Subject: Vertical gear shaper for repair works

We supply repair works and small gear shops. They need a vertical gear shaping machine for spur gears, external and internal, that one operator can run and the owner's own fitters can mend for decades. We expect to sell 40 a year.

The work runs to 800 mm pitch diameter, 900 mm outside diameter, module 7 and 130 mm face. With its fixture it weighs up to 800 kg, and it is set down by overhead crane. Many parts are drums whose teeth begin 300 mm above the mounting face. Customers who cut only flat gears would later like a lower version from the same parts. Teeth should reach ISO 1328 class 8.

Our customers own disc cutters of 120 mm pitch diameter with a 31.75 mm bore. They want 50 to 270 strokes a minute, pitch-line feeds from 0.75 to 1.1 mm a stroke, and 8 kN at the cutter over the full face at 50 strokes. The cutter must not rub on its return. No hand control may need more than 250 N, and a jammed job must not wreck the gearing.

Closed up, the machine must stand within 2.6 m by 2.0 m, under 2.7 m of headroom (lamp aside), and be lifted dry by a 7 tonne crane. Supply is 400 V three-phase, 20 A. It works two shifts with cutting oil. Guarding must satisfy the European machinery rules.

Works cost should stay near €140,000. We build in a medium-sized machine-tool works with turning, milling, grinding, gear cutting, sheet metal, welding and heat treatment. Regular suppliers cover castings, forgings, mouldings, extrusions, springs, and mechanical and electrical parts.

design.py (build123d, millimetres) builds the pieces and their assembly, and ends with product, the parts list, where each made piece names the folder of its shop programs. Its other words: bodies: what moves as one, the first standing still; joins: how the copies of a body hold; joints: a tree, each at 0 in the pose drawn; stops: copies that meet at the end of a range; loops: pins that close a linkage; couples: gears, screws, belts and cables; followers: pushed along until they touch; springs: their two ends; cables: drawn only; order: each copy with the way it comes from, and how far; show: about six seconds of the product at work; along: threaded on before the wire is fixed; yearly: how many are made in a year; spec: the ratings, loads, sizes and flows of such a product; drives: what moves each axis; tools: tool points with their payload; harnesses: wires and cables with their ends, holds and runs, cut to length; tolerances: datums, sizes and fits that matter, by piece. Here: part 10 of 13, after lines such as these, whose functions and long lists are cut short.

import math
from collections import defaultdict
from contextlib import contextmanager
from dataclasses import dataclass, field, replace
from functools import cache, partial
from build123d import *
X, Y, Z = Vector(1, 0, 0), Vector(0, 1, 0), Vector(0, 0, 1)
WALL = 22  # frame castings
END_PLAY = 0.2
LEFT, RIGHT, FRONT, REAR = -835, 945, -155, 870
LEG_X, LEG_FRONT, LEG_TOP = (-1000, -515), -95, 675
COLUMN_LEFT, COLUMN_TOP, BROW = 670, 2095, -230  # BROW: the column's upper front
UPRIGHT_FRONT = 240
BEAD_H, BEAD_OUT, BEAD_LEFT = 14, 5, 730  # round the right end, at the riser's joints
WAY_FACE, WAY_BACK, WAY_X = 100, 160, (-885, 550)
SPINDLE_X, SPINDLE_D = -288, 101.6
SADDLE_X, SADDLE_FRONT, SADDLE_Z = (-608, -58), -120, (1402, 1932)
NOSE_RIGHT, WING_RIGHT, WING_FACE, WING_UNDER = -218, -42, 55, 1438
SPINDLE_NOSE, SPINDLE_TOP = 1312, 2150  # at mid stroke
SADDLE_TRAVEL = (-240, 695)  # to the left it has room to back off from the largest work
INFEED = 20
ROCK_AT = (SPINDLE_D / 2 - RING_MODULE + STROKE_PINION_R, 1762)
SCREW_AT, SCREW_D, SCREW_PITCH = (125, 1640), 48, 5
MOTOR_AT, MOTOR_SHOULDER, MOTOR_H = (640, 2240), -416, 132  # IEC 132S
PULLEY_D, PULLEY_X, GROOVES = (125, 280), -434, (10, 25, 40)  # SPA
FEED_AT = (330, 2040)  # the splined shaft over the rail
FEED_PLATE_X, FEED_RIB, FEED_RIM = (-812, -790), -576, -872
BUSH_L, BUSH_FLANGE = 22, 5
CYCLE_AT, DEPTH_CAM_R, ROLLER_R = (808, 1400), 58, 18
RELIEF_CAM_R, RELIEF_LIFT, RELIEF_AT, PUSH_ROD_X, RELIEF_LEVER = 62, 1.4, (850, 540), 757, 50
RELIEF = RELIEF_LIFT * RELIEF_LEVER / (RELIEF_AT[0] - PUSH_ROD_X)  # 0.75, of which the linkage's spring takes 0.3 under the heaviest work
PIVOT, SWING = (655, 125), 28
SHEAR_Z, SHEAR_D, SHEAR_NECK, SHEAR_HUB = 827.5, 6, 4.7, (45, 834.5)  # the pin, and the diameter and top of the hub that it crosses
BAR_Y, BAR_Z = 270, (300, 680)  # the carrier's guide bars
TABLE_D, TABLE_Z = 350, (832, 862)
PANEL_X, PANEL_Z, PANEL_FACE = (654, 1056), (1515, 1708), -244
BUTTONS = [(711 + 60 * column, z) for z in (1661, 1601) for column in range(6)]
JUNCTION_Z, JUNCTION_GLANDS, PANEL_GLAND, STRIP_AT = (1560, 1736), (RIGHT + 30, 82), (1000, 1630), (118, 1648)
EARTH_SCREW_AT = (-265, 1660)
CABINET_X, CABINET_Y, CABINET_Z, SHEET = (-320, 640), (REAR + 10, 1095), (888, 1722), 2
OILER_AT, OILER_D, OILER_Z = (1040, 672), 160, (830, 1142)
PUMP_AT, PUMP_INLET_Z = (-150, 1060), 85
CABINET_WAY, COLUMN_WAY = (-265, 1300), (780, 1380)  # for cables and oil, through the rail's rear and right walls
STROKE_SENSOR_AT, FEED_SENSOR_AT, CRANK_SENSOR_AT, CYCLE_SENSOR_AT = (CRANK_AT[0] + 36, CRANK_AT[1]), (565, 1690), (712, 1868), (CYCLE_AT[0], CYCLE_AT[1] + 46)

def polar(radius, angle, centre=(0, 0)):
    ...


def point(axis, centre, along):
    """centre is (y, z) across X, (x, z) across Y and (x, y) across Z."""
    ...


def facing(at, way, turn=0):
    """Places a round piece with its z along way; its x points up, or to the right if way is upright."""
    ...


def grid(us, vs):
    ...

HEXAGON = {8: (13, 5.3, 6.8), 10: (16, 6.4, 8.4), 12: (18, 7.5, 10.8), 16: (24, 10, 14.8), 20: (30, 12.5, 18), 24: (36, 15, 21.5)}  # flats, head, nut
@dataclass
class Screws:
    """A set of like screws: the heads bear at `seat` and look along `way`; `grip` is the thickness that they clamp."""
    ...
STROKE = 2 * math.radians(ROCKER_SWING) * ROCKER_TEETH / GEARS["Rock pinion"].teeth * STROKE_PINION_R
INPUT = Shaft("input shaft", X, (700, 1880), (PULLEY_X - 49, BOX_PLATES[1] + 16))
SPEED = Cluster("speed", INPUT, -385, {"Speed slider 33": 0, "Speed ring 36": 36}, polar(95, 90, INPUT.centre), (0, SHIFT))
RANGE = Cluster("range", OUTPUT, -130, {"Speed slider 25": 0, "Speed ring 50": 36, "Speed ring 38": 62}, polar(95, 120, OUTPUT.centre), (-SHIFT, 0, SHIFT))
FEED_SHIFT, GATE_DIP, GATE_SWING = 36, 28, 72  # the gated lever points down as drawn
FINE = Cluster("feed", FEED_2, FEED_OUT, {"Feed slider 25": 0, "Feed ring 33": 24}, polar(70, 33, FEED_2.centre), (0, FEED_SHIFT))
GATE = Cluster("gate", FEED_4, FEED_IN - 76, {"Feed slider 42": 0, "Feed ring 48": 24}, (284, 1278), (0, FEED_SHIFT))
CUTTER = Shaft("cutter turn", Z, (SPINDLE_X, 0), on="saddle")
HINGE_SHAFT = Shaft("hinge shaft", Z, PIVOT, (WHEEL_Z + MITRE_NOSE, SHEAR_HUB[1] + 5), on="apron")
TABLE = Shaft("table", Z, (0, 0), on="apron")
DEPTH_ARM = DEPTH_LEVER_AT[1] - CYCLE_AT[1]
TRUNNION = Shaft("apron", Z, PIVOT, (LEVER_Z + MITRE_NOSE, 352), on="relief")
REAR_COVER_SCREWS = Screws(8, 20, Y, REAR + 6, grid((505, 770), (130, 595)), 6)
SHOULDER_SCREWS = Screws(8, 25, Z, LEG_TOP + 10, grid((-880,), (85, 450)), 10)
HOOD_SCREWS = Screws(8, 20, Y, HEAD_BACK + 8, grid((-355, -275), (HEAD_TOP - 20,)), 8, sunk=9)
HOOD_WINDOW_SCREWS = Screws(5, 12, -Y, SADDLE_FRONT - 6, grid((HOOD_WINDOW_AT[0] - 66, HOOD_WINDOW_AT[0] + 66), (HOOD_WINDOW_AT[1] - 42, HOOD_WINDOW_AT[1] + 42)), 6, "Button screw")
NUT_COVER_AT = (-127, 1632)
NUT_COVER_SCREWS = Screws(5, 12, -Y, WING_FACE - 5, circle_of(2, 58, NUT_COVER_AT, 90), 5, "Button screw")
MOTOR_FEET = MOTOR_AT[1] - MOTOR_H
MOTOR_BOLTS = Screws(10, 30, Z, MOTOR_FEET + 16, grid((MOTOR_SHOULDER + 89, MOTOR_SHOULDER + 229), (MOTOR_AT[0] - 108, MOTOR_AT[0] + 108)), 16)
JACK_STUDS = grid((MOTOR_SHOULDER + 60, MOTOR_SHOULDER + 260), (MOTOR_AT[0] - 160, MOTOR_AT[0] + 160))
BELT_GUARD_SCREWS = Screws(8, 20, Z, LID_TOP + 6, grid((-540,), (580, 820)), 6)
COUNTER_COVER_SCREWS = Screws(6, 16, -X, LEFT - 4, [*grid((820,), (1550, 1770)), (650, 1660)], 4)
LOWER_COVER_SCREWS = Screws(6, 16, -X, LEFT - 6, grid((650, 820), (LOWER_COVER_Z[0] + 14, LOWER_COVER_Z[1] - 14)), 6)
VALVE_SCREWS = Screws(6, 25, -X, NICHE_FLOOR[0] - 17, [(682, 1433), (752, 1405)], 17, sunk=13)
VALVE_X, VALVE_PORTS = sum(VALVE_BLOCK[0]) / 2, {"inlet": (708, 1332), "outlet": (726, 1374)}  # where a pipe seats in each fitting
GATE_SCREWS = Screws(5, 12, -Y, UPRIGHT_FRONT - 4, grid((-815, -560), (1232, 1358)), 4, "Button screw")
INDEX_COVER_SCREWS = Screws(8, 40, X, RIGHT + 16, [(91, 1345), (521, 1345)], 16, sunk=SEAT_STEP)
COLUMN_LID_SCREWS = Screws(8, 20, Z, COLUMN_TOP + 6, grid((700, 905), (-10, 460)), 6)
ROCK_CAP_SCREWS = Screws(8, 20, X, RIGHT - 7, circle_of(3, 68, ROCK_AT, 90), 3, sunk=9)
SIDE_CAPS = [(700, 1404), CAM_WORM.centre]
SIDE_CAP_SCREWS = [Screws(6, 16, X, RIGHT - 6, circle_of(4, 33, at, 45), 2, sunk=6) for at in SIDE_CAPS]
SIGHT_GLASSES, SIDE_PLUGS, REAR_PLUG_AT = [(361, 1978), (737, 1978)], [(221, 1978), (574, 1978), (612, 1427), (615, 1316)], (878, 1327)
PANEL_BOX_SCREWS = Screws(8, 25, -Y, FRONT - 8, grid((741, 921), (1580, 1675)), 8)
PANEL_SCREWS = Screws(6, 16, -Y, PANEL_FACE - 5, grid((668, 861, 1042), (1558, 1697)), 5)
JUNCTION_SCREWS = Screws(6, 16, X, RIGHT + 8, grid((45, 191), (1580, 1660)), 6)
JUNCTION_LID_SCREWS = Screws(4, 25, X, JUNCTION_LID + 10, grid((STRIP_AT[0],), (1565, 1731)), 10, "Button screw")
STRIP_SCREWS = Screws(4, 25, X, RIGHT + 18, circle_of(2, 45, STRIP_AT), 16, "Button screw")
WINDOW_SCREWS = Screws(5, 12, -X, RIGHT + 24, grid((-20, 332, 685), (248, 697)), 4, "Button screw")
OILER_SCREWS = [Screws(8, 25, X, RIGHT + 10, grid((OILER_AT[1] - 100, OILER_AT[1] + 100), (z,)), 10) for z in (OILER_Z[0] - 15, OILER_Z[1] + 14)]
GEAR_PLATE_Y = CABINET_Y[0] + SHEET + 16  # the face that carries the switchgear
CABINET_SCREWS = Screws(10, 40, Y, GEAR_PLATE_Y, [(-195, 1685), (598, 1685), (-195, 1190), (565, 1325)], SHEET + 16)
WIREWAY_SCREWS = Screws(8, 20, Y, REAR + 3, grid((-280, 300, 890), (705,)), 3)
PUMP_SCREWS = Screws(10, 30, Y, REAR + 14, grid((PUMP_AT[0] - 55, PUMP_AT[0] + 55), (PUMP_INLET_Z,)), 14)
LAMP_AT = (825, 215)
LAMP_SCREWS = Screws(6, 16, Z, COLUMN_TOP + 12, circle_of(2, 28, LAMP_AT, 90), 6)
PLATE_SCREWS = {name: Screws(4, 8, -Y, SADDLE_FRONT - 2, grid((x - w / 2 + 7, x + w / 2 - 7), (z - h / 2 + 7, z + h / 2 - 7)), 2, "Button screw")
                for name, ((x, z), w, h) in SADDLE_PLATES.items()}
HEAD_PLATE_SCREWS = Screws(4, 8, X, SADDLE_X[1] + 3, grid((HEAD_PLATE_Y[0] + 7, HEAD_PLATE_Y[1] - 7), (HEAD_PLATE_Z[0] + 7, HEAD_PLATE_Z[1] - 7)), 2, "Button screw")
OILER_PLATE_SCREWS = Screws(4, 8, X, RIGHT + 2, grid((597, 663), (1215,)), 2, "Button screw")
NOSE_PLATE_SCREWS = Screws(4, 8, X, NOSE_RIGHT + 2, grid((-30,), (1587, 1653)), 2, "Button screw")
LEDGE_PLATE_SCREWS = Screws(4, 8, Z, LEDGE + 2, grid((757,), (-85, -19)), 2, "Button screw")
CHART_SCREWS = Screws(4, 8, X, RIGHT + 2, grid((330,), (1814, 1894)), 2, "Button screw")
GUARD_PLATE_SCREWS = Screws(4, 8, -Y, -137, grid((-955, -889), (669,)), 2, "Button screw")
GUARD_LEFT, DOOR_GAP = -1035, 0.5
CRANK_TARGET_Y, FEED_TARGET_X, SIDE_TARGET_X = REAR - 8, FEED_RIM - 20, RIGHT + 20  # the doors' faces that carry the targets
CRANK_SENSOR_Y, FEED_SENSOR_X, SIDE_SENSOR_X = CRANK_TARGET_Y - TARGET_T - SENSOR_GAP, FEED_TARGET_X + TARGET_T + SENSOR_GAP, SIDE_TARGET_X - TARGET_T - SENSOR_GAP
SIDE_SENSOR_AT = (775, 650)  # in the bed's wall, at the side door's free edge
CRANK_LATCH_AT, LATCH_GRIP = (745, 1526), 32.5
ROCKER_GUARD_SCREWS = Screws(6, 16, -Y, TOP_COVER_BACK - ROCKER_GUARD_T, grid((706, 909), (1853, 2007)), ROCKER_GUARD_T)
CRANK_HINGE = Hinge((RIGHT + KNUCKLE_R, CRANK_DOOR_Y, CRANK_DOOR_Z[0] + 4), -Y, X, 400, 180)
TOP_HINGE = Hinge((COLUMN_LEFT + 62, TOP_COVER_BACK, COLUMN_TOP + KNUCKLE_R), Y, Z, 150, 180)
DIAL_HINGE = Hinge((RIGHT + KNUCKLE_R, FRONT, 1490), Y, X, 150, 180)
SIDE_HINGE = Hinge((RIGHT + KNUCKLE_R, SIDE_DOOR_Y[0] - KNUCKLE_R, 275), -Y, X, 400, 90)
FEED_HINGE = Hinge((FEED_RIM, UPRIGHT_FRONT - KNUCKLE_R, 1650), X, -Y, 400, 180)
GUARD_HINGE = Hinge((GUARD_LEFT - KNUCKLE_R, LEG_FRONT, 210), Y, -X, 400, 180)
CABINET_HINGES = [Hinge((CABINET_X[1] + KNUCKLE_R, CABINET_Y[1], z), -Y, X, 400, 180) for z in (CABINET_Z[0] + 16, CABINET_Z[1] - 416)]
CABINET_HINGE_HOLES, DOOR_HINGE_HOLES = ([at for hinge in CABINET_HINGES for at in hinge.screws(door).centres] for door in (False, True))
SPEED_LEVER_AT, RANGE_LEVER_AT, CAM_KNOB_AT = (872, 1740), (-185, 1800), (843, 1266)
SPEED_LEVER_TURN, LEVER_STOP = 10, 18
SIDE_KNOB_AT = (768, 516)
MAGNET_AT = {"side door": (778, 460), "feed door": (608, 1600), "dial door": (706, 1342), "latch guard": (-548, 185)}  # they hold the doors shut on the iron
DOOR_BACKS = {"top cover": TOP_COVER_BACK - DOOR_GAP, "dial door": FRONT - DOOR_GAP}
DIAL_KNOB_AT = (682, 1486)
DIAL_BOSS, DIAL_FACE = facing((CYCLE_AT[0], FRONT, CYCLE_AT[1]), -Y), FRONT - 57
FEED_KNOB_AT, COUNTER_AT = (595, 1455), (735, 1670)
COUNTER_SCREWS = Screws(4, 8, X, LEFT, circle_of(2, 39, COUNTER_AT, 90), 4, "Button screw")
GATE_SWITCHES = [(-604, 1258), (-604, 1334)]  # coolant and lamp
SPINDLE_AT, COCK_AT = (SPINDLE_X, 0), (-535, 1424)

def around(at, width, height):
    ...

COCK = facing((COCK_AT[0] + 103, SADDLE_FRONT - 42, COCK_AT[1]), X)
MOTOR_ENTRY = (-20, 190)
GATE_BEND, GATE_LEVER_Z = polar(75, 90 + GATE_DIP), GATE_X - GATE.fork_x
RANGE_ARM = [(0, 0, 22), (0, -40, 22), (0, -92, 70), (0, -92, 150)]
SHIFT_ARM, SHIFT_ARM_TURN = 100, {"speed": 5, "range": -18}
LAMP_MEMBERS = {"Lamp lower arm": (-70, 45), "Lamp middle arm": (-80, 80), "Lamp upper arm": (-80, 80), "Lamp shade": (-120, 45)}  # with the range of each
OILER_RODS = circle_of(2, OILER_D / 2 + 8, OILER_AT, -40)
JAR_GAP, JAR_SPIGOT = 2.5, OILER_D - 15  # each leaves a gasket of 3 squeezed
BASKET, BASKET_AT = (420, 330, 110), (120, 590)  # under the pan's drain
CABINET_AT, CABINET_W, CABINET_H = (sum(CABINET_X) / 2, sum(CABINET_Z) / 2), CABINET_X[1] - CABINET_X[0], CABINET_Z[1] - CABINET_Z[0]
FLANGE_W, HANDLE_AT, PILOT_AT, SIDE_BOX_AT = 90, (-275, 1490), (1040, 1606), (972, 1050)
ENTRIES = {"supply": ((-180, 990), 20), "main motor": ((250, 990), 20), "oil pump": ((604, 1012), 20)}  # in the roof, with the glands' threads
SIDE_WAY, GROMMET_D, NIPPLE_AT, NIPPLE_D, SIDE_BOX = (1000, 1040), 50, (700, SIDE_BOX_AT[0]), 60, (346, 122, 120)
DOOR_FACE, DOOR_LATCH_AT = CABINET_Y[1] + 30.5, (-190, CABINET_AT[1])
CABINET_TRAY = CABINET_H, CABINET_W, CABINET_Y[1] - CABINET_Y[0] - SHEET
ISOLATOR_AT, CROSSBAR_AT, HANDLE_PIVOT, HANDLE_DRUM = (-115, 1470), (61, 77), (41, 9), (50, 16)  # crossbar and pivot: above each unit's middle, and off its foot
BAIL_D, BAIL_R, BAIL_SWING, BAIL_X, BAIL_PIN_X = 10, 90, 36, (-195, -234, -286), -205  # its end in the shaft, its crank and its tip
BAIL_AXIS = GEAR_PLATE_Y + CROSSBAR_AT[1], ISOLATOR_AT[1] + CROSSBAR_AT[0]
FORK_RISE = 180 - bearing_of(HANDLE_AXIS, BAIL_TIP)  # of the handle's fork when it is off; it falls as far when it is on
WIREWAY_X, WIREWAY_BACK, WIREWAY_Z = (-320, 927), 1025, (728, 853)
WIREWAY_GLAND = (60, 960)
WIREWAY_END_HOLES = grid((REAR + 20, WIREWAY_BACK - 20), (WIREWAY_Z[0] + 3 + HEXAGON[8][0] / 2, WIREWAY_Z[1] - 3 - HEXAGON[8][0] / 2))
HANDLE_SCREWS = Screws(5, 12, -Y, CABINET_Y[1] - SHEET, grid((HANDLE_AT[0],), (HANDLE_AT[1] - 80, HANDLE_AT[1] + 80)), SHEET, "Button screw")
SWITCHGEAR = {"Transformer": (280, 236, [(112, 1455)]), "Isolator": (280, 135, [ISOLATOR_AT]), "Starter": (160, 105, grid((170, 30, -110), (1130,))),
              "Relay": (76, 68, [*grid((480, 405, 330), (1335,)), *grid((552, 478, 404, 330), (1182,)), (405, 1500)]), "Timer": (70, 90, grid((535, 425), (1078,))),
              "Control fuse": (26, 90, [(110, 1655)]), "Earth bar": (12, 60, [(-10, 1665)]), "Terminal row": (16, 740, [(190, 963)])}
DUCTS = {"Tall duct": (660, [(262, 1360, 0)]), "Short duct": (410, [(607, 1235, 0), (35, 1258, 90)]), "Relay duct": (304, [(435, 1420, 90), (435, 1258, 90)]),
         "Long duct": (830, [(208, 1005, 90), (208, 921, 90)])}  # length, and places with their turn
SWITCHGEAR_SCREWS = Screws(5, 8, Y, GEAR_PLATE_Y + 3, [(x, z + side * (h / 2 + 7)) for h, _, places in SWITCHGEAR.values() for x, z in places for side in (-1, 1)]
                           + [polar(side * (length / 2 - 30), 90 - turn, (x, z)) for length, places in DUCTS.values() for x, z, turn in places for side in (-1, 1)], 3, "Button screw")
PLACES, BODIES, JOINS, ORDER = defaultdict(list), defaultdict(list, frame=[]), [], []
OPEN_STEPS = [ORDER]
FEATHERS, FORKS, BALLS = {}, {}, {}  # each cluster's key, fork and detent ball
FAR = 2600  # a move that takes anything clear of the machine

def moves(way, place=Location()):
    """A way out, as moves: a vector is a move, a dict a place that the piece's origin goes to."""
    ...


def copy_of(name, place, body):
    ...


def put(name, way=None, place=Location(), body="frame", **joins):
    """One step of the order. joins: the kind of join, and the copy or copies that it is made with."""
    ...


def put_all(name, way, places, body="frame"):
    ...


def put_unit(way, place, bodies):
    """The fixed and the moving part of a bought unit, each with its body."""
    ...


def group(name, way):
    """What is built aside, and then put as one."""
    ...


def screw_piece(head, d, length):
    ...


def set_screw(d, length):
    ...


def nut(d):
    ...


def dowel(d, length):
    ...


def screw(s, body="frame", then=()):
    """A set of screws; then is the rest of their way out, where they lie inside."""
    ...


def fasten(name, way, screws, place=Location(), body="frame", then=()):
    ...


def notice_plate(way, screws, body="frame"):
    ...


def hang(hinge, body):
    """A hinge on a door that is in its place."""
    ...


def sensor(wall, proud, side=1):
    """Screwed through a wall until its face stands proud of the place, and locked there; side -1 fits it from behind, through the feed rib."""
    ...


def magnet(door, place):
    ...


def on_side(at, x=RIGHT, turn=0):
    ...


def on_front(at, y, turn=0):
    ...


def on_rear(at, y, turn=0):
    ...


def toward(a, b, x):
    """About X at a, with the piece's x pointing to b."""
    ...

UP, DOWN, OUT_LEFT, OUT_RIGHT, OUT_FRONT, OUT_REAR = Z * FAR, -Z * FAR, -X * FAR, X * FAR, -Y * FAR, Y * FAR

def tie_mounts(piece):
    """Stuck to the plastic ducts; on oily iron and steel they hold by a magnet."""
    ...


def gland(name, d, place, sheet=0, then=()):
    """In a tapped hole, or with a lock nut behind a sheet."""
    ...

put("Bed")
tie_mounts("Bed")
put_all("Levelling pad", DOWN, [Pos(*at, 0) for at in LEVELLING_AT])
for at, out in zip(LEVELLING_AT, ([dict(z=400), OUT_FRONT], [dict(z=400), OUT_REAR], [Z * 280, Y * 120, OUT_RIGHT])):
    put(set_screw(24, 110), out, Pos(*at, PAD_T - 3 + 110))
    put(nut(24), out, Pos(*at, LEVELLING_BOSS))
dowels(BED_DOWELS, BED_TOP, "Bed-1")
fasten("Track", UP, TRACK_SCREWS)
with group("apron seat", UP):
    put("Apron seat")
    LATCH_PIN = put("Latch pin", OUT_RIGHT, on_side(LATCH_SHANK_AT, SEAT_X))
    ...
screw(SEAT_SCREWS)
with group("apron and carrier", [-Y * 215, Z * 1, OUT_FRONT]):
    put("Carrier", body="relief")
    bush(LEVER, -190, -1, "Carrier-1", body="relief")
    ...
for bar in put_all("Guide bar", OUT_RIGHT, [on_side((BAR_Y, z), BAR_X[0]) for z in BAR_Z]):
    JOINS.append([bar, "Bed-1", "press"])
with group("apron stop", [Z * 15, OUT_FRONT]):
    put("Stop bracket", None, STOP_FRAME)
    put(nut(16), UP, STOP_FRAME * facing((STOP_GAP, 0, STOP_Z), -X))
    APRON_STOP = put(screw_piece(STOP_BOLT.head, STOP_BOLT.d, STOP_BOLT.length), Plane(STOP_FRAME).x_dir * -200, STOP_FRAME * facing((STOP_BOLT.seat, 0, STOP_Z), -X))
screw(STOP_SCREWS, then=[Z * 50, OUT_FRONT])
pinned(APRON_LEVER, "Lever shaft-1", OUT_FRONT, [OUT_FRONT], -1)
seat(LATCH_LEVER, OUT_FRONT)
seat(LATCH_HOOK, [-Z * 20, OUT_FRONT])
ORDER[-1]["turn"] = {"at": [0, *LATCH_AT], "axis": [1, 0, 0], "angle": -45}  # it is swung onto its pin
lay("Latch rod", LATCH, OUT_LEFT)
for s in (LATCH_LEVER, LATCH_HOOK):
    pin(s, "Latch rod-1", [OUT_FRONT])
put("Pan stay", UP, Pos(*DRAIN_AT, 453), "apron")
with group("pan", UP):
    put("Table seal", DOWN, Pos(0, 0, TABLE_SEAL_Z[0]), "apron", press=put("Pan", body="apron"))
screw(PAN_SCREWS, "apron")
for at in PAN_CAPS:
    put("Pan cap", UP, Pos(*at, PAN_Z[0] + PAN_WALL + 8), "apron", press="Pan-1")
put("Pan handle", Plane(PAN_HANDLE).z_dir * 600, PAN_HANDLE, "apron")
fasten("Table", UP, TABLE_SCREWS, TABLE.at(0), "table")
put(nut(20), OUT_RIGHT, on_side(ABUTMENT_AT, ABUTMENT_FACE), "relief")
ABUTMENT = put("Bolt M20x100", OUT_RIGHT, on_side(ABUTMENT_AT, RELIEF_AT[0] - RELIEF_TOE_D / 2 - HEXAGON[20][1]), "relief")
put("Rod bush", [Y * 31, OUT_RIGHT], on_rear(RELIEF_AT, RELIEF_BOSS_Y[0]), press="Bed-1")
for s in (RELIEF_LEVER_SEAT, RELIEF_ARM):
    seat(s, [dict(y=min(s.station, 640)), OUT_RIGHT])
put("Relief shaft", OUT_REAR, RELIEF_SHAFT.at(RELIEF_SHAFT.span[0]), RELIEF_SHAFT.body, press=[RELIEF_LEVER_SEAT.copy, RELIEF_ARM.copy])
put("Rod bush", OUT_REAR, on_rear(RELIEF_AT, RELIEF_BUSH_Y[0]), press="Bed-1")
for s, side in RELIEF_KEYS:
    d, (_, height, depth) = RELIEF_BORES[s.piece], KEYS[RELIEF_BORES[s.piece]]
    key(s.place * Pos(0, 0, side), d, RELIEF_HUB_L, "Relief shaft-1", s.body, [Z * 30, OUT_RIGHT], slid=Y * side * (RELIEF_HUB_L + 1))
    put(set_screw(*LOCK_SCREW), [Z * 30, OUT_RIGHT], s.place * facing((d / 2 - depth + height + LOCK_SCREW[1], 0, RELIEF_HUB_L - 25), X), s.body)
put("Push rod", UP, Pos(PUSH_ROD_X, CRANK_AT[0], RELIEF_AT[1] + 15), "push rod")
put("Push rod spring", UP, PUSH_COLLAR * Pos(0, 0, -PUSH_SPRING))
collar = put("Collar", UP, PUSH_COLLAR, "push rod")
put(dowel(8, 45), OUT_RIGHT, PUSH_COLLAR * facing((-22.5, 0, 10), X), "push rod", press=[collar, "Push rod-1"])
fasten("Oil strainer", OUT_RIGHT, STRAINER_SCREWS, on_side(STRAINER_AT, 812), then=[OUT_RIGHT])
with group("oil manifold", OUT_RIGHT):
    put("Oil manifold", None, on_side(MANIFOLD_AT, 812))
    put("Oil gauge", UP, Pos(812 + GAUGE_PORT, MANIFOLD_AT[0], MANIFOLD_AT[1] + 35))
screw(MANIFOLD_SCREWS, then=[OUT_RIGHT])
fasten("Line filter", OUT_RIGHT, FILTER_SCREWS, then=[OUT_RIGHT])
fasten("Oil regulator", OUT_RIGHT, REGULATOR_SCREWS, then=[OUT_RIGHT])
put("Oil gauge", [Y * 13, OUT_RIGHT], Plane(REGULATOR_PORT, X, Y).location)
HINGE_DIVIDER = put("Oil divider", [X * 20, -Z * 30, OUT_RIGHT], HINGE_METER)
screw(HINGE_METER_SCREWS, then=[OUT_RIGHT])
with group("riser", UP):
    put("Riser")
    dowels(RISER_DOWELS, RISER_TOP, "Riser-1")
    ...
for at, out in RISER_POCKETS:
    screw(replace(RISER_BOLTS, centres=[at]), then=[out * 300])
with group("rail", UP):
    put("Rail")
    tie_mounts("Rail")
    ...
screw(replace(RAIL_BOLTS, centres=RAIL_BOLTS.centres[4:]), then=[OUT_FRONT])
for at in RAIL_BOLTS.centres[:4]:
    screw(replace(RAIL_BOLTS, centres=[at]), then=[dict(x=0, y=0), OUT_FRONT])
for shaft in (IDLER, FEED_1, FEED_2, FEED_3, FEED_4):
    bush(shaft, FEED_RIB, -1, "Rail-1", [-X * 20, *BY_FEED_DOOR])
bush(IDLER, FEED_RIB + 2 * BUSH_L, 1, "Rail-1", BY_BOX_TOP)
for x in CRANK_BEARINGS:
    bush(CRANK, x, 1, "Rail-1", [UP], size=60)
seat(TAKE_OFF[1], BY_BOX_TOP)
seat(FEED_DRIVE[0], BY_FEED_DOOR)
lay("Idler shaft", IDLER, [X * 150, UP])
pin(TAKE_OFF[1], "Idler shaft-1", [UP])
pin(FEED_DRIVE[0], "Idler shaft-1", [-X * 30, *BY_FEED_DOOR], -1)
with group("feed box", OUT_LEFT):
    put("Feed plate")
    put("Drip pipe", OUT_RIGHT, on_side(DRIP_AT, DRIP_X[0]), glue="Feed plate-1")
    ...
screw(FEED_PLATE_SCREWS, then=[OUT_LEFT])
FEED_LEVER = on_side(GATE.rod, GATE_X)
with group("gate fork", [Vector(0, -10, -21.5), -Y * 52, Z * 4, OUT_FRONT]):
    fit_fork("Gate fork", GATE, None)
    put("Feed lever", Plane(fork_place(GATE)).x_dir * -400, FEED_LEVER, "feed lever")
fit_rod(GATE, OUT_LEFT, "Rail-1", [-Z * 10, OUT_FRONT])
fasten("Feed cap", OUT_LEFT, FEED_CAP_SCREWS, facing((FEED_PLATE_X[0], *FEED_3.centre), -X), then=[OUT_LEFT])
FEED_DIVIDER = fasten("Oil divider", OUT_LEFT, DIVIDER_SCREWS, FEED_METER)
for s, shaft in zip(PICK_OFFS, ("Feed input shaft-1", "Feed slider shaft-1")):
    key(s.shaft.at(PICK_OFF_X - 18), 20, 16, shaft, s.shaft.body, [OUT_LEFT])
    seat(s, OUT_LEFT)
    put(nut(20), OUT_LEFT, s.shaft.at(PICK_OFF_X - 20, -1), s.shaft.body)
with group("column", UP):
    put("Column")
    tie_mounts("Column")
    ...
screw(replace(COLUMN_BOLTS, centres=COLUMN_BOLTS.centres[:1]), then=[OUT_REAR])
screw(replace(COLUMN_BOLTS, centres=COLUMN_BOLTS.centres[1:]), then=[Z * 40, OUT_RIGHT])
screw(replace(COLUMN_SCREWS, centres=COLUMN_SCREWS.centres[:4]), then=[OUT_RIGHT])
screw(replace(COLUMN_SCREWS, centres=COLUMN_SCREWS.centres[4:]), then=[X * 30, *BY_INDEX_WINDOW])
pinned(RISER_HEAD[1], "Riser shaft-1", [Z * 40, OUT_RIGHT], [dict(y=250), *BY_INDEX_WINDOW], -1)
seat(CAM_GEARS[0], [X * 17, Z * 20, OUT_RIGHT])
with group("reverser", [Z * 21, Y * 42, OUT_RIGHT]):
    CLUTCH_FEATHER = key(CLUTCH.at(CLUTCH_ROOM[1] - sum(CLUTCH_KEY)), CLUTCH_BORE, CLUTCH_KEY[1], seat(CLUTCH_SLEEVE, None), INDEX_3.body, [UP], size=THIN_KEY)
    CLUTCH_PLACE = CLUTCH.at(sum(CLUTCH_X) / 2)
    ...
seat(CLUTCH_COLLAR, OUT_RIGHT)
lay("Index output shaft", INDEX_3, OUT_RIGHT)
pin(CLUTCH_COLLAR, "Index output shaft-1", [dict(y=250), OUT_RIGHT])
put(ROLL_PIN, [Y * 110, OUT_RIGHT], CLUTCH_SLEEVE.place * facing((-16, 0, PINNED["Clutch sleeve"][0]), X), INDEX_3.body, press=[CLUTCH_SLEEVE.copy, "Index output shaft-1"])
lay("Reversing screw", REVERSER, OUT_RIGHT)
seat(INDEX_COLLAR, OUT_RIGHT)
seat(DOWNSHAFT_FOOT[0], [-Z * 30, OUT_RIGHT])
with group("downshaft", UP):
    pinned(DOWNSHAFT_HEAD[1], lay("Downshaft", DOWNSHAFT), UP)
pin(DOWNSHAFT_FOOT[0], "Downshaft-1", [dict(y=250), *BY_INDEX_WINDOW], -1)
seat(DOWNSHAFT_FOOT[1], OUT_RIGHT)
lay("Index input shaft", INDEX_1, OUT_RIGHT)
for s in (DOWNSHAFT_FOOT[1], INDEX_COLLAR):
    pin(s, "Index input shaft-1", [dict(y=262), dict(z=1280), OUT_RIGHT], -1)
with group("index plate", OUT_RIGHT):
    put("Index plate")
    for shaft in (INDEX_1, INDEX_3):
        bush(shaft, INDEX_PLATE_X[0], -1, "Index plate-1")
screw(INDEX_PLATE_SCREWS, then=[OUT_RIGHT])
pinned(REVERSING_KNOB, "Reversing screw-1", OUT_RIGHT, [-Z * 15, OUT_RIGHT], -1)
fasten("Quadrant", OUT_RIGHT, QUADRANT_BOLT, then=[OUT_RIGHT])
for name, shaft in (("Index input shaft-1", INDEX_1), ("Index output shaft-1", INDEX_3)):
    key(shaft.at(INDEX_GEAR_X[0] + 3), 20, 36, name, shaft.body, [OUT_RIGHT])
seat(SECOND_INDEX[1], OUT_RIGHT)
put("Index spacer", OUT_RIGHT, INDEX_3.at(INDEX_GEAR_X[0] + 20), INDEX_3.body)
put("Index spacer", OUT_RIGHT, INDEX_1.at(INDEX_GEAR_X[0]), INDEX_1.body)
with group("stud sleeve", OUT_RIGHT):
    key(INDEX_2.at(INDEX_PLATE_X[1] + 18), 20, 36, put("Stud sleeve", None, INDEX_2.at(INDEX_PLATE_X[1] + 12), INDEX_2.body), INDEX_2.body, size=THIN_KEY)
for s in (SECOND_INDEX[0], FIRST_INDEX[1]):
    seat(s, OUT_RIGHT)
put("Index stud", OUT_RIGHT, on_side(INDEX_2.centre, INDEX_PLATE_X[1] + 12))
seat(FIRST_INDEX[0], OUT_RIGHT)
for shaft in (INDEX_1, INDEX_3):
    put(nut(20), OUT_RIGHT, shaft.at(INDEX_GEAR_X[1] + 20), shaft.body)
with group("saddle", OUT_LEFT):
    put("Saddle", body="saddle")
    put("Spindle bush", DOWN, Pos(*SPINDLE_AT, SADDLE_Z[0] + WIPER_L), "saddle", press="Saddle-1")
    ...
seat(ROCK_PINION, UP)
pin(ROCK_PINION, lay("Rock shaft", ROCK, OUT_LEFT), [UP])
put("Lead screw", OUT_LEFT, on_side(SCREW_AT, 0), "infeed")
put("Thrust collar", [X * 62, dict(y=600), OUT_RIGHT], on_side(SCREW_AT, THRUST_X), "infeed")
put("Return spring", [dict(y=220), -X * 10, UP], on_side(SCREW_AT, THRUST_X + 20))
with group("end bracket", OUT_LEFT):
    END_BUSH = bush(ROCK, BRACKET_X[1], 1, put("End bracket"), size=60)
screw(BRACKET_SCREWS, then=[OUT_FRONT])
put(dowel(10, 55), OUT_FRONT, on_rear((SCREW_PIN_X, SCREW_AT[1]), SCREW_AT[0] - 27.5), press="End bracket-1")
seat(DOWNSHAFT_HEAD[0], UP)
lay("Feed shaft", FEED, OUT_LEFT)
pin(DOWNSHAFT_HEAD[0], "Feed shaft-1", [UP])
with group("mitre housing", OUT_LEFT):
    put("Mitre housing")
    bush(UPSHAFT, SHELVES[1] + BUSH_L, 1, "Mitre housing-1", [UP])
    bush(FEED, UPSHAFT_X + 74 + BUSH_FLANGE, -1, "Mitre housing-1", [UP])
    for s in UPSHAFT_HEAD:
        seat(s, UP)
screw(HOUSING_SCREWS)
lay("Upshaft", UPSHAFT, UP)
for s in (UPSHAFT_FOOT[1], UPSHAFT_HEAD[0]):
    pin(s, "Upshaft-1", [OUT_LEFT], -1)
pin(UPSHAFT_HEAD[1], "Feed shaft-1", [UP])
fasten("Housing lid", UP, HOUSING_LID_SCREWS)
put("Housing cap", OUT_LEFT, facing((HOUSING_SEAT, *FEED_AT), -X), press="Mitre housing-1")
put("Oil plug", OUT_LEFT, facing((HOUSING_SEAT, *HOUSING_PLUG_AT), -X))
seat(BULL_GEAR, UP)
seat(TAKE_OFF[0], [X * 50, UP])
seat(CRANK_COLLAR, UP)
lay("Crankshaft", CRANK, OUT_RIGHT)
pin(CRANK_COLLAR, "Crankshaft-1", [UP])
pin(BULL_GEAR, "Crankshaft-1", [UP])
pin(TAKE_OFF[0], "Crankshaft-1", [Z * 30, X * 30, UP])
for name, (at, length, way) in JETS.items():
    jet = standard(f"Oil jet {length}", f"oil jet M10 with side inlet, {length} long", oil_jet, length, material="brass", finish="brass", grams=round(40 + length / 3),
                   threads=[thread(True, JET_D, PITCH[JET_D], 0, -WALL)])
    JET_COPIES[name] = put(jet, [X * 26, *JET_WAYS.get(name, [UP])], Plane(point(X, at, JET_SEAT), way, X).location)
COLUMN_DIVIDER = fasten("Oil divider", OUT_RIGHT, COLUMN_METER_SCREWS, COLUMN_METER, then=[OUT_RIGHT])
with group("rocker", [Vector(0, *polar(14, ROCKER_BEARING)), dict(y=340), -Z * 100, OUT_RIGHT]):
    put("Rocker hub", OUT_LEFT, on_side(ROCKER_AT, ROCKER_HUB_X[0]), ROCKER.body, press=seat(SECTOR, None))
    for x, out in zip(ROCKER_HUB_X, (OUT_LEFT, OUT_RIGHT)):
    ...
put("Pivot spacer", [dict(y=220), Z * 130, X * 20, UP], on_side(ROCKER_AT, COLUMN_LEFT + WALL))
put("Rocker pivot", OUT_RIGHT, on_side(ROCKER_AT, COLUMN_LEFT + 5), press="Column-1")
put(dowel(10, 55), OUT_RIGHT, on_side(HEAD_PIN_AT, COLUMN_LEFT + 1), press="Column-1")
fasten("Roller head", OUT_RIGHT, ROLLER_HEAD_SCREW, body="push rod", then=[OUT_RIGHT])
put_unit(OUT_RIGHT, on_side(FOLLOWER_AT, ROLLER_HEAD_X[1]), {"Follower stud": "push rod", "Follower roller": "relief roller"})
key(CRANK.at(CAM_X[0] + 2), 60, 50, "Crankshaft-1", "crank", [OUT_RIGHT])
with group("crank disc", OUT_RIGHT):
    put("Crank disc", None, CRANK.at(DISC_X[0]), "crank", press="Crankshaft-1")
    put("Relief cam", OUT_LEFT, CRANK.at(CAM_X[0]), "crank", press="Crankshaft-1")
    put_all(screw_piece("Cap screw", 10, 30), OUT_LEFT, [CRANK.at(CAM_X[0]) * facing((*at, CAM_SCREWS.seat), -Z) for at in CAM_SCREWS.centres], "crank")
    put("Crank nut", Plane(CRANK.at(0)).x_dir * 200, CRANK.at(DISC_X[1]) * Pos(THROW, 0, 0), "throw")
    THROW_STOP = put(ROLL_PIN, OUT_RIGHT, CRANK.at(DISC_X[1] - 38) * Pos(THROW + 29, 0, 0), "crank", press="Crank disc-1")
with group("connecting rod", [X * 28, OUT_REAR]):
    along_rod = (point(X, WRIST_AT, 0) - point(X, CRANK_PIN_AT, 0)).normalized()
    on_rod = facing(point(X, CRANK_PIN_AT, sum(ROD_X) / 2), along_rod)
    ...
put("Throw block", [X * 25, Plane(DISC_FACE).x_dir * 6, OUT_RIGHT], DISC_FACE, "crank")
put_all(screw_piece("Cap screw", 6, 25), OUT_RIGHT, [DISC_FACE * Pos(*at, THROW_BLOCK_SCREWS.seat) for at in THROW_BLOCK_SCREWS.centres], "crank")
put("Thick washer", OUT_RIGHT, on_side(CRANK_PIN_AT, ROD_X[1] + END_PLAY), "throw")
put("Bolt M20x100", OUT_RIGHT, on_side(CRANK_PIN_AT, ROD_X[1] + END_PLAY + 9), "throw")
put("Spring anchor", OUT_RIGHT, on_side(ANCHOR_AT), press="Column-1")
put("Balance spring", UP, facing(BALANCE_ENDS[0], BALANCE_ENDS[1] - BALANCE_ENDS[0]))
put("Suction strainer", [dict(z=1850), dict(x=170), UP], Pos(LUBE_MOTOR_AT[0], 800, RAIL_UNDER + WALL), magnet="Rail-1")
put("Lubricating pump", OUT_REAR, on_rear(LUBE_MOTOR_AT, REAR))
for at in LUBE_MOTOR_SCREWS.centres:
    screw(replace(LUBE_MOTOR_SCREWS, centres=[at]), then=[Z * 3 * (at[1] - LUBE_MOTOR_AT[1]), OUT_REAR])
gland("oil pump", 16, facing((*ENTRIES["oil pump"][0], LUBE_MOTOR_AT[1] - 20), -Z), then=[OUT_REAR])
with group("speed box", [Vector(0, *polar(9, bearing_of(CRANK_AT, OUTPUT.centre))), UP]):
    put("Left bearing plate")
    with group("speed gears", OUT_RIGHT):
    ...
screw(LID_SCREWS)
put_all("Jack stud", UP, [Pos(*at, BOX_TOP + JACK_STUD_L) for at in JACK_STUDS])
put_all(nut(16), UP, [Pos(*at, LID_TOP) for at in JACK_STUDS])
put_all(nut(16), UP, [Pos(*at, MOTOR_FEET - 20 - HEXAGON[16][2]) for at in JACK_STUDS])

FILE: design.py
with group("motor", UP):
    put("Motor plate")
    motor_place = facing((MOTOR_SHOULDER, *MOTOR_AT), -X)
    OPEN_STEPS[-1].append({"put": [copy_of("Main motor", motor_place, "frame"), copy_of("Main motor shaft", motor_place, "motor")], **moves(UP)})
    for at in MOTOR_BOLTS.centres:
        screw(replace(MOTOR_BOLTS, centres=[at]), then=[Y * 4 * (at[1] - MOTOR_AT[0])])
    put("Motor pulley", OUT_LEFT, facing((PULLEY_X, *MOTOR_AT), -X), "motor")
    put(set_screw(8, 25), UP, Pos(PULLEY_X - GROOVES[1], MOTOR_AT[0], MOTOR_AT[1] + 22 + 25), "motor")
    gland("main motor", 20, motor_place * facing((*MOTOR_ENTRY, -250), -Z), then=[OUT_REAR])
for at in JACK_STUDS:
    put(nut(16), [Z * 54, OUT_REAR if at[1] > MOTOR_AT[0] else UP], Pos(*at, MOTOR_FEET))
ORDER.append({"put": [copy_of("Belt", toward(MOTOR_AT, INPUT.centre, PULLEY_X - z), "frame") for z in GROOVES], "in_place": "wound"})
fasten("Belt guard", UP, BELT_GUARD_SCREWS)

# The saddle's fittings
put("Cutter", [-Z * 60, OUT_FRONT], CUTTER.at(SPINDLE_NOSE), "stroke")
put(nut(24), [-Z * 60, OUT_FRONT], CUTTER.at(SPINDLE_NOSE - 12, -1), "stroke")
fasten("Hood", UP, HOOD_SCREWS, body="saddle")
put("Hood window", OUT_FRONT, body="saddle")
fasten("Hood window frame", OUT_FRONT, HOOD_WINDOW_SCREWS, body="saddle")
fasten("Nut cover", OUT_FRONT, NUT_COVER_SCREWS, on_front(NUT_COVER_AT, WING_FACE), "saddle")
for name, screws in PLATE_SCREWS.items():
    fasten(name, OUT_FRONT, screws, body="saddle")
fasten("Head plate", [X * 20, UP], HEAD_PLATE_SCREWS, body="saddle")
notice_plate([X * 20, OUT_FRONT], NOSE_PLATE_SCREWS, "saddle")
SHEAR_PIN = HINGE_SHAFT.at(SHEAR_Z) * facing((0, 0, 0), -Y)
put("Shear pin", Plane(SHEAR_PIN).z_dir * FAR, SHEAR_PIN, HINGE_SHAFT.body, press="Hinge shaft-1")
notice_plate([Z * 5, OUT_FRONT], LEDGE_PLATE_SCREWS)
put("Coolant elbow", OUT_FRONT, on_front(COCK_AT, SADDLE_FRONT), "saddle")
ORDER.append({"put": [copy_of("Coolant cock", COCK, "saddle"), copy_of("Cock lever", COCK, "coolant cock")], **moves(X * 300)})
put("Coolant nipple", X * 300, COCK * Pos(0, 0, 45), "saddle")
put("Coolant nozzle", [X * 13, OUT_FRONT], body="saddle")

# Covers, doors and controls
LEVERS, SHIFT_ARMS = {"speed": on_front(SPEED_LEVER_AT, BROW, SPEED_LEVER_TURN), "range": on_side(RANGE_LEVER_AT)}, {}
for name, place in LEVERS.items():
    body, out, inside = name + " lever", Plane(place).z_dir * FAR, place * Pos(0, 0, -WALL - END_PLAY) * Rot(0, 0, SHIFT_ARM_TURN[name]) * Rot(180, 0, 0)
    stop = put(dowel(6, 10), out, place * Pos(-LEVER_STOP, 0, -6), press="Column-1")
    arm, lever = put("Shift arm", UP, inside, body), put(body.capitalize(), out, place, body)
    put(dowel(8, 45), [Plane(inside).x_dir * 46, UP], inside * facing((-22.5, 0, 18), X), body, press=[arm, lever])
    SHIFT_ARMS[name] = arm, stop, (inside * Pos(SHIFT_ARM, 0, 12)).position
put("Ball knob", OUT_RIGHT, LEVERS["range"] * Pos(*RANGE_ARM[-1][:2], 132), "range lever")
fasten("Speed chart", OUT_RIGHT, CHART_SCREWS)
notice_plate(OUT_RIGHT, OILER_PLATE_SCREWS)
fasten("Rock shaft cap", OUT_RIGHT, ROCK_CAP_SCREWS, on_side(ROCK_AT, RIGHT - 10))
for at, screws in zip(SIDE_CAPS, SIDE_CAP_SCREWS):
    fasten("Side cap", OUT_RIGHT, screws, on_side(at, RIGHT - 8))
put_all("Sight glass", OUT_RIGHT, [on_side(at) for at in SIGHT_GLASSES])
put_all("Oil plug", OUT_RIGHT, [on_side(at) for at in SIDE_PLUGS])
put("Oil plug", OUT_REAR, on_rear(REAR_PLUG_AT, REAR))
fasten("Terminal strip", OUT_RIGHT, STRIP_SCREWS, on_side(STRIP_AT, RIGHT + 2))
fasten("Junction box", OUT_RIGHT, JUNCTION_SCREWS)
for name, z, way in zip(("junction floor", "junction roof"), JUNCTION_Z, (-Z, Z)):
    gland(name, 16, facing((*JUNCTION_GLANDS, z), way), then=[OUT_RIGHT])
fasten("Column lid", UP, COLUMN_LID_SCREWS)
LAMP = Pos(*LAMP_AT, COLUMN_TOP + 6)
put_unit(UP, LAMP, {"Work lamp": "frame", **{name: name.lower() for name in LAMP_MEMBERS}})
screw(LAMP_SCREWS)
sensor(on_rear(CRANK_SENSOR_AT, REAR - WALL), CRANK_SENSOR_Y - REAR + WALL)
fasten("Rocker guard", [-Y * 10, UP], ROCKER_GUARD_SCREWS)
put("Top cover", OUT_FRONT, body="top cover")
hang(TOP_HINGE, "top cover")
with group("dial door", OUT_FRONT):
    put("Dial door", body="dial door")
    put("Dial window", OUT_REAR, on_rear(CYCLE_AT, FRONT - 54), "dial door", glue="Dial door-1")
    put("Door knob", OUT_FRONT, on_front(DIAL_KNOB_AT, DIAL_FACE), "dial door")
    magnet("dial door", on_front(MAGNET_AT["dial door"], DOOR_BACKS["dial door"]))
hang(DIAL_HINGE, "dial door")
put("Cut selector", OUT_FRONT, on_front(CAM_KNOB_AT, FRONT))
fasten("Panel box", OUT_FRONT, PANEL_BOX_SCREWS, then=[OUT_FRONT])
gland("panel", 16, on_rear(PANEL_GLAND, -100), then=[OUT_RIGHT])
with group("panel", OUT_FRONT):
    put("Panel")
    for at, name in zip(BUTTONS, ("Push button", "Push button", "Blank plug", "Push button", "Blank plug", "Selector",
                                  "Stop switch", "Selector", "Selector", "Blank plug", "Blank plug", "Blank plug")):
        if name == "Blank plug":
            put(name, OUT_FRONT, on_front(at, PANEL_FACE - 5))
            put("Bezel ring", OUT_REAR, on_rear(at, PANEL_FACE))
        else:
            put(name, OUT_REAR, on_front(at, PANEL_FACE))
            put("Stop legend" if name == "Stop switch" else "Legend plate", OUT_FRONT, on_front(at, PANEL_FACE - 5))
            put("Bezel ring", OUT_FRONT, on_front(at, PANEL_FACE - 6))
    put("Stop head", OUT_FRONT, on_front(BUTTONS[6], PANEL_FACE), press="Stop switch-1")
screw(PANEL_SCREWS)
with group("latch guard", OUT_FRONT):
    put("Latch guard", body="latch guard")
    magnet("latch guard", on_front(MAGNET_AT["latch guard"], LEG_FRONT - DOOR_GAP))
hang(GUARD_HINGE, "latch guard")
notice_plate(OUT_FRONT, GUARD_PLATE_SCREWS, "latch guard")
fasten("Shoulder cover", OUT_LEFT, SHOULDER_SCREWS)
sensor(facing((FEED_RIM, *FEED_SENSOR_AT), -X), FEED_RIM - FEED_SENSOR_X)
sensor(on_side(STROKE_SENSOR_AT, FEED_RIB + BUSH_L), 25, -1)
sensor(on_side(SIDE_SENSOR_AT), SIDE_SENSOR_X - RIGHT)

# Oil, coolant and the cabinet
with group("oiler", OUT_RIGHT):
    put("Oiler base")
    put("Oiler pipe", DOWN)
    put_all("Oiler rod", UP, [Pos(*at, OILER_Z[1] + 26) for at in OILER_RODS])
    put("Jar gasket", UP, Pos(*OILER_AT, OILER_Z[0]))
    put("Oiler jar", UP, Pos(*OILER_AT, OILER_Z[0] + JAR_GAP))
    put("Jar gasket", UP, facing((*OILER_AT, OILER_Z[1]), -Z))
    put("Oiler top", UP)
    put_all(nut(8), UP, [Pos(*at, OILER_Z[1] + 16) for at in OILER_RODS])
    put_all(nut(8), DOWN, [Pos(*at, OILER_Z[0] - 18 - HEXAGON[8][2]) for at in OILER_RODS])
    put("Oil plug", UP, Pos(*OILER_AT, OILER_Z[1] + 16))
for screws in OILER_SCREWS:
    screw(screws)
put("Chip basket", [Z * 125, OUT_REAR], Pos(*BASKET_AT, WALL), rests="Bed-1")
fasten("Coolant pump", OUT_REAR, PUMP_SCREWS, Pos(*PUMP_AT, 0))
gland("coolant pump", 16, Pos(PUMP_AT[0] + 105, PUMP_AT[1], 560), then=[OUT_REAR])
with group("wireway", [Y * (BEAD_OUT + 2), Z * 40, OUT_REAR]):
    put("Wireway")
    gland("wireway", 20, facing((*WIREWAY_GLAND, WIREWAY_Z[0]), -Z), 3)
    put("Wireway top", UP, weld="Wireway-1")
    for x, out in zip(WIREWAY_X, (-X, X)):
        for y, z in WIREWAY_END_HOLES:
            put(nut(8), out * FAR, facing((x, y, z), -out, 90), weld="Wireway-1" if z < sum(WIREWAY_Z) / 2 else "Wireway top-1")
        fasten("Wireway end", out * FAR, Screws(8, 20, out, x + 3 * out.X, WIREWAY_END_HOLES, 3), Pos(min(x, x + 3 * out.X), 0, 0))
screw(WIREWAY_SCREWS)


def welded_tray(name, place, height, width, _):
    tray_copy = put(name, None, place)
    for x, y in grid(*around((0, 0), height - 2 * SHEET, width - 2 * SHEET)):
        put(name + " corner", UP if x > 0 else DOWN, place * Pos(x, y), weld=tray_copy)


with group("cabinet", [Z * 6, OUT_REAR]):
    welded_tray("Cabinet", on_rear(CABINET_AT, CABINET_Y[0]), *CABINET_TRAY)
    put("Cabinet front", OUT_REAR, on_rear(CABINET_AT, CABINET_Y[1] - SHEET), weld="Cabinet-1")
    with group("side box", OUT_RIGHT):
        welded_tray("Side box", facing((CABINET_X[1] + SIDE_BOX[2], *SIDE_BOX_AT), -X), *SIDE_BOX)
    JOINS.append(["Side box-1", "Cabinet-1", "weld"])
    put("Conduit nipple", DOWN, Pos(*NIPPLE_AT, WIREWAY_Z[1] - 3), weld="Side box-1")
    for x, way in ((CABINET_X[0], -X), (CABINET_X[1], X)):
        put("Lifting lug", way * FAR, facing((x, 1004, CABINET_Z[1]), way), weld="Cabinet-1")
    for at in CABINET_SCREWS.centres:
        put("Plate spacer", OUT_REAR, on_rear(at, CABINET_Y[0] + SHEET), weld="Cabinet-1")
    for at in CABINET_HINGE_HOLES:
        put("Clinch nut", [-X * 60, OUT_REAR], facing((CABINET_X[1] - SHEET, *at), -X), press="Cabinet-1")
    put("Clinch nut", OUT_FRONT, on_front(EARTH_SCREW_AT, CABINET_Y[0]), press="Cabinet-1")
    EARTH_SCREW = put(screw_piece("Button screw", 5, 8), [Y * 60, X * 150, OUT_REAR], on_rear(EARTH_SCREW_AT, CABINET_Y[0] + SHEET))
    put("Pilot lamp", OUT_RIGHT, on_side(PILOT_AT, CABINET_X[1]))
    put("Bezel ring", [-X * 60, OUT_REAR], facing((CABINET_X[1] - SHEET, *PILOT_AT), -X))

with group("switchgear", OUT_REAR):
    put("Switchgear plate")
    for name, (_, _, places) in SWITCHGEAR.items():
        if name != "Isolator":
            put_all(name, OUT_REAR, [on_rear(at, GEAR_PLATE_Y) for at in places])
    put_unit(OUT_REAR, on_rear(ISOLATOR_AT, GEAR_PLATE_Y), {"Isolator": "frame", "Isolator crossbar": "isolator"})
    for name, (_, places) in DUCTS.items():
        put_all(name, OUT_REAR, [on_rear((x, z), GEAR_PLATE_Y, turn) for x, z, turn in places])
    screw(SWITCHGEAR_SCREWS, then=[OUT_REAR])
screw(CABINET_SCREWS, then=[OUT_REAR])
put("Isolator bail", [-X * 22, Z * 30, Y * 22, X * 130, OUT_REAR], body="isolator")
screw(Screws(4, 25, Y, BAIL_AXIS[0] + 12, [(BAIL_PIN_X, BAIL_AXIS[1])], 7, "Button screw"), "isolator")
put_unit(Vector(0, *polar(200, -FORK_RISE)), on_rear(HANDLE_AT, CABINET_Y[1]), {"Isolator handle": "frame", "Isolator lever": "isolator lever"})
screw(HANDLE_SCREWS, then=[X * 150, OUT_REAR])
for name, (at, d) in ENTRIES.items():
    gland(name + " entry", d, Pos(*at, CABINET_Z[1]), SHEET, [OUT_REAR])
put("Grommet", [Y * 120, X * 90, OUT_REAR], on_rear(CABINET_WAY, CABINET_Y[0] + SHEET), press="Cabinet-1")
put("Grommet", [-X * 45, OUT_REAR], facing((CABINET_X[1] - SHEET, *SIDE_WAY), -X), press="Cabinet-1")
for name in ("Cabinet", "Switchgear plate", "Tall duct", "Long duct"):
    tie_mounts(name)
ALL_OPEN = ORDER[-1]["put"][0]  # cables and hoses are laid after this step


# What closes on the wiring
def door_latch(at, face, thickness, door, latch):
    """A quarter-turn latch in a door that looks to the rear."""
    put_unit(OUT_REAR, on_rear(at, face, 180), {"Latch housing": door, "Latch insert": latch})
    put("Lock nut M20", OUT_FRONT, on_front(at, face - thickness), door)
    put("Latch cam", OUT_FRONT, on_rear(at, face, 180), latch)
    screw(Screws(5, 12, -Y, face - 36.7, [at], 4, "Button screw"), latch)


with group("counter", OUT_LEFT):
    put("Counter cover")
    fasten("Counter", OUT_LEFT, COUNTER_SCREWS, facing((LEFT - 4, *COUNTER_AT), -X))
screw(COUNTER_COVER_SCREWS)
with group("lower cover", OUT_LEFT):
    put("Lower cover")
    with group("valve block", OUT_LEFT):
        valve = put("Valve block")
        OUTLET_PIPE, INLET_PIPE = (put("Valve pipe", [-Z * 13, OUT_LEFT], Pos(VALVE_X, *VALVE_PORTS[name]), crimp=valve) for name in ("outlet", "inlet"))
    screw(VALVE_SCREWS)
VALVE_FITTED = screw(LOWER_COVER_SCREWS)[0]
fasten("Gate plate", [Vector(0, *polar(30, 180 + GATE_DIP)), OUT_FRONT], GATE_SCREWS)
put("Ball knob", OUT_FRONT, FEED_LEVER * facing((GATE_BEND[0], 112, 0), Y), "feed lever")
put_all("Rotary switch", OUT_FRONT, [on_front(at, UPRIGHT_FRONT - 4) for at in GATE_SWITCHES])
fasten("Index cover", OUT_RIGHT, INDEX_COVER_SCREWS)
with group("crank door", [X * 14, Y * 20, X * 6, OUT_REAR]):
    put("Crank door", body="crank door")
    put("Sensor target", OUT_FRONT, on_front(CRANK_SENSOR_AT, CRANK_TARGET_Y), "crank door", glue="Crank door-1")
    door_latch(CRANK_LATCH_AT, REAR, REAR - CRANK_TARGET_Y, "crank door", "crank latch")
hang(CRANK_HINGE, "crank door")
fasten("Junction lid", OUT_RIGHT, JUNCTION_LID_SCREWS)
with group("side door", OUT_RIGHT):
    put("Side door", body="side door")
    fasten("Side window", OUT_LEFT, WINDOW_SCREWS, body="side door")
    put("Door knob", OUT_RIGHT, on_side(SIDE_KNOB_AT, RIGHT + 42), "side door")
    magnet("side door", on_side(MAGNET_AT["side door"], RIGHT + DOOR_GAP))
    put("Sensor target", OUT_LEFT, facing((SIDE_TARGET_X, *SIDE_SENSOR_AT), -X), "side door", glue="Side door-1")
hang(SIDE_HINGE, "side door")
fasten("Rear cover", OUT_REAR, REAR_COVER_SCREWS)
with group("feed door", OUT_LEFT):
    put("Feed door", body="feed door")
    put("Sensor target", OUT_RIGHT, on_side(FEED_SENSOR_AT, FEED_TARGET_X), "feed door", glue="Feed door-1")
    put("Door knob", OUT_LEFT, facing((FEED_RIM - 40, *FEED_KNOB_AT), -X), "feed door")
    magnet("feed door", facing((FEED_RIM - DOOR_GAP, *MAGNET_AT["feed door"]), -X))
hang(FEED_HINGE, "feed door")
DOOR = on_front((CABINET_AT[0] + FLANGE_W / 2, CABINET_AT[1]), DOOR_FACE)
put("Door gasket", OUT_REAR, DOOR, glue="Cabinet front-1")
with group("cabinet door", [X * 20, OUT_REAR]):
    put("Cabinet door", None, DOOR, "cabinet door")
    put("Drawing pocket", OUT_REAR, on_front((70, 1171), DOOR_FACE + 60), "cabinet door", weld="Cabinet door-1")
    for at in DOOR_HINGE_HOLES:
        put("Clinch nut", [-X * 20, OUT_FRONT], facing((CABINET_X[1] - SHEET, *at), -X), "cabinet door", press="Cabinet door-1")
    door_latch(DOOR_LATCH_AT, DOOR_FACE, SHEET, "cabinet door", "door latch")
for cabinet_hinge in CABINET_HINGES:
    hang(cabinet_hinge, "cabinet door")


# ---------------------------------------------------------------- Joints; each is named after the body that it moves
def joint(name, kind, on, at, axis, travel=None, **more):
    return {"name": name, "type": kind, "on": on, "moves": name, "at": list(at), "axis": list(axis), **({"range": list(travel)} if travel else {}), **more}


def turning(s, travel=None, station=None, **more):
    return joint(s.body, "hinge", s.on, point(s.axis, s.centre, sum(s.span) / 2 if station is None else station), s.axis, travel, **more)


def ends(cluster):
    return cluster.detents[0], cluster.detents[-1]


def detent(cluster):
    return [BALLS[cluster.name][0], BALLS[cluster.name][2]]


CLUSTERS = SPEED, RANGE, FINE, GATE
DEPTH_SWING = math.degrees(math.asin(INFEED / DEPTH_ARM))
RELIEF_SWING = math.degrees(RELIEF / RELIEF_LEVER)
DOORS = {"top cover": (TOP_HINGE, 110), "dial door": (DIAL_HINGE, 100), "side door": (SIDE_HINGE, 90),
         "feed door": (FEED_HINGE, 90), "latch guard": (GUARD_HINGE, 180)}
JOINTS = [
    joint("infeed", "slide", "frame", (0, *SCREW_AT), X, (-INFEED, 0)),
    joint("saddle", "slide", "infeed", (SPINDLE_X, WAY_FACE, SCREW_AT[1]), X, SADDLE_TRAVEL),  # rides on the rail's ways; the lead screw only draws it
    turning(CUTTER, station=FEED_AT[1]),
    joint("stroke", "slide", CUTTER.body, (*SPINDLE_AT, SPINDLE_TOP), Z, (-STROKE / 2, STROKE / 2)),
    joint("relief", "slide", "frame", (PIVOT[0], BAR_Y, BAR_Z[0]), X, (0, RELIEF)),
    turning(TRUNNION, (0, SWING), after={"latch": -45}),
    turning(TABLE, station=TABLE_Z[1]),
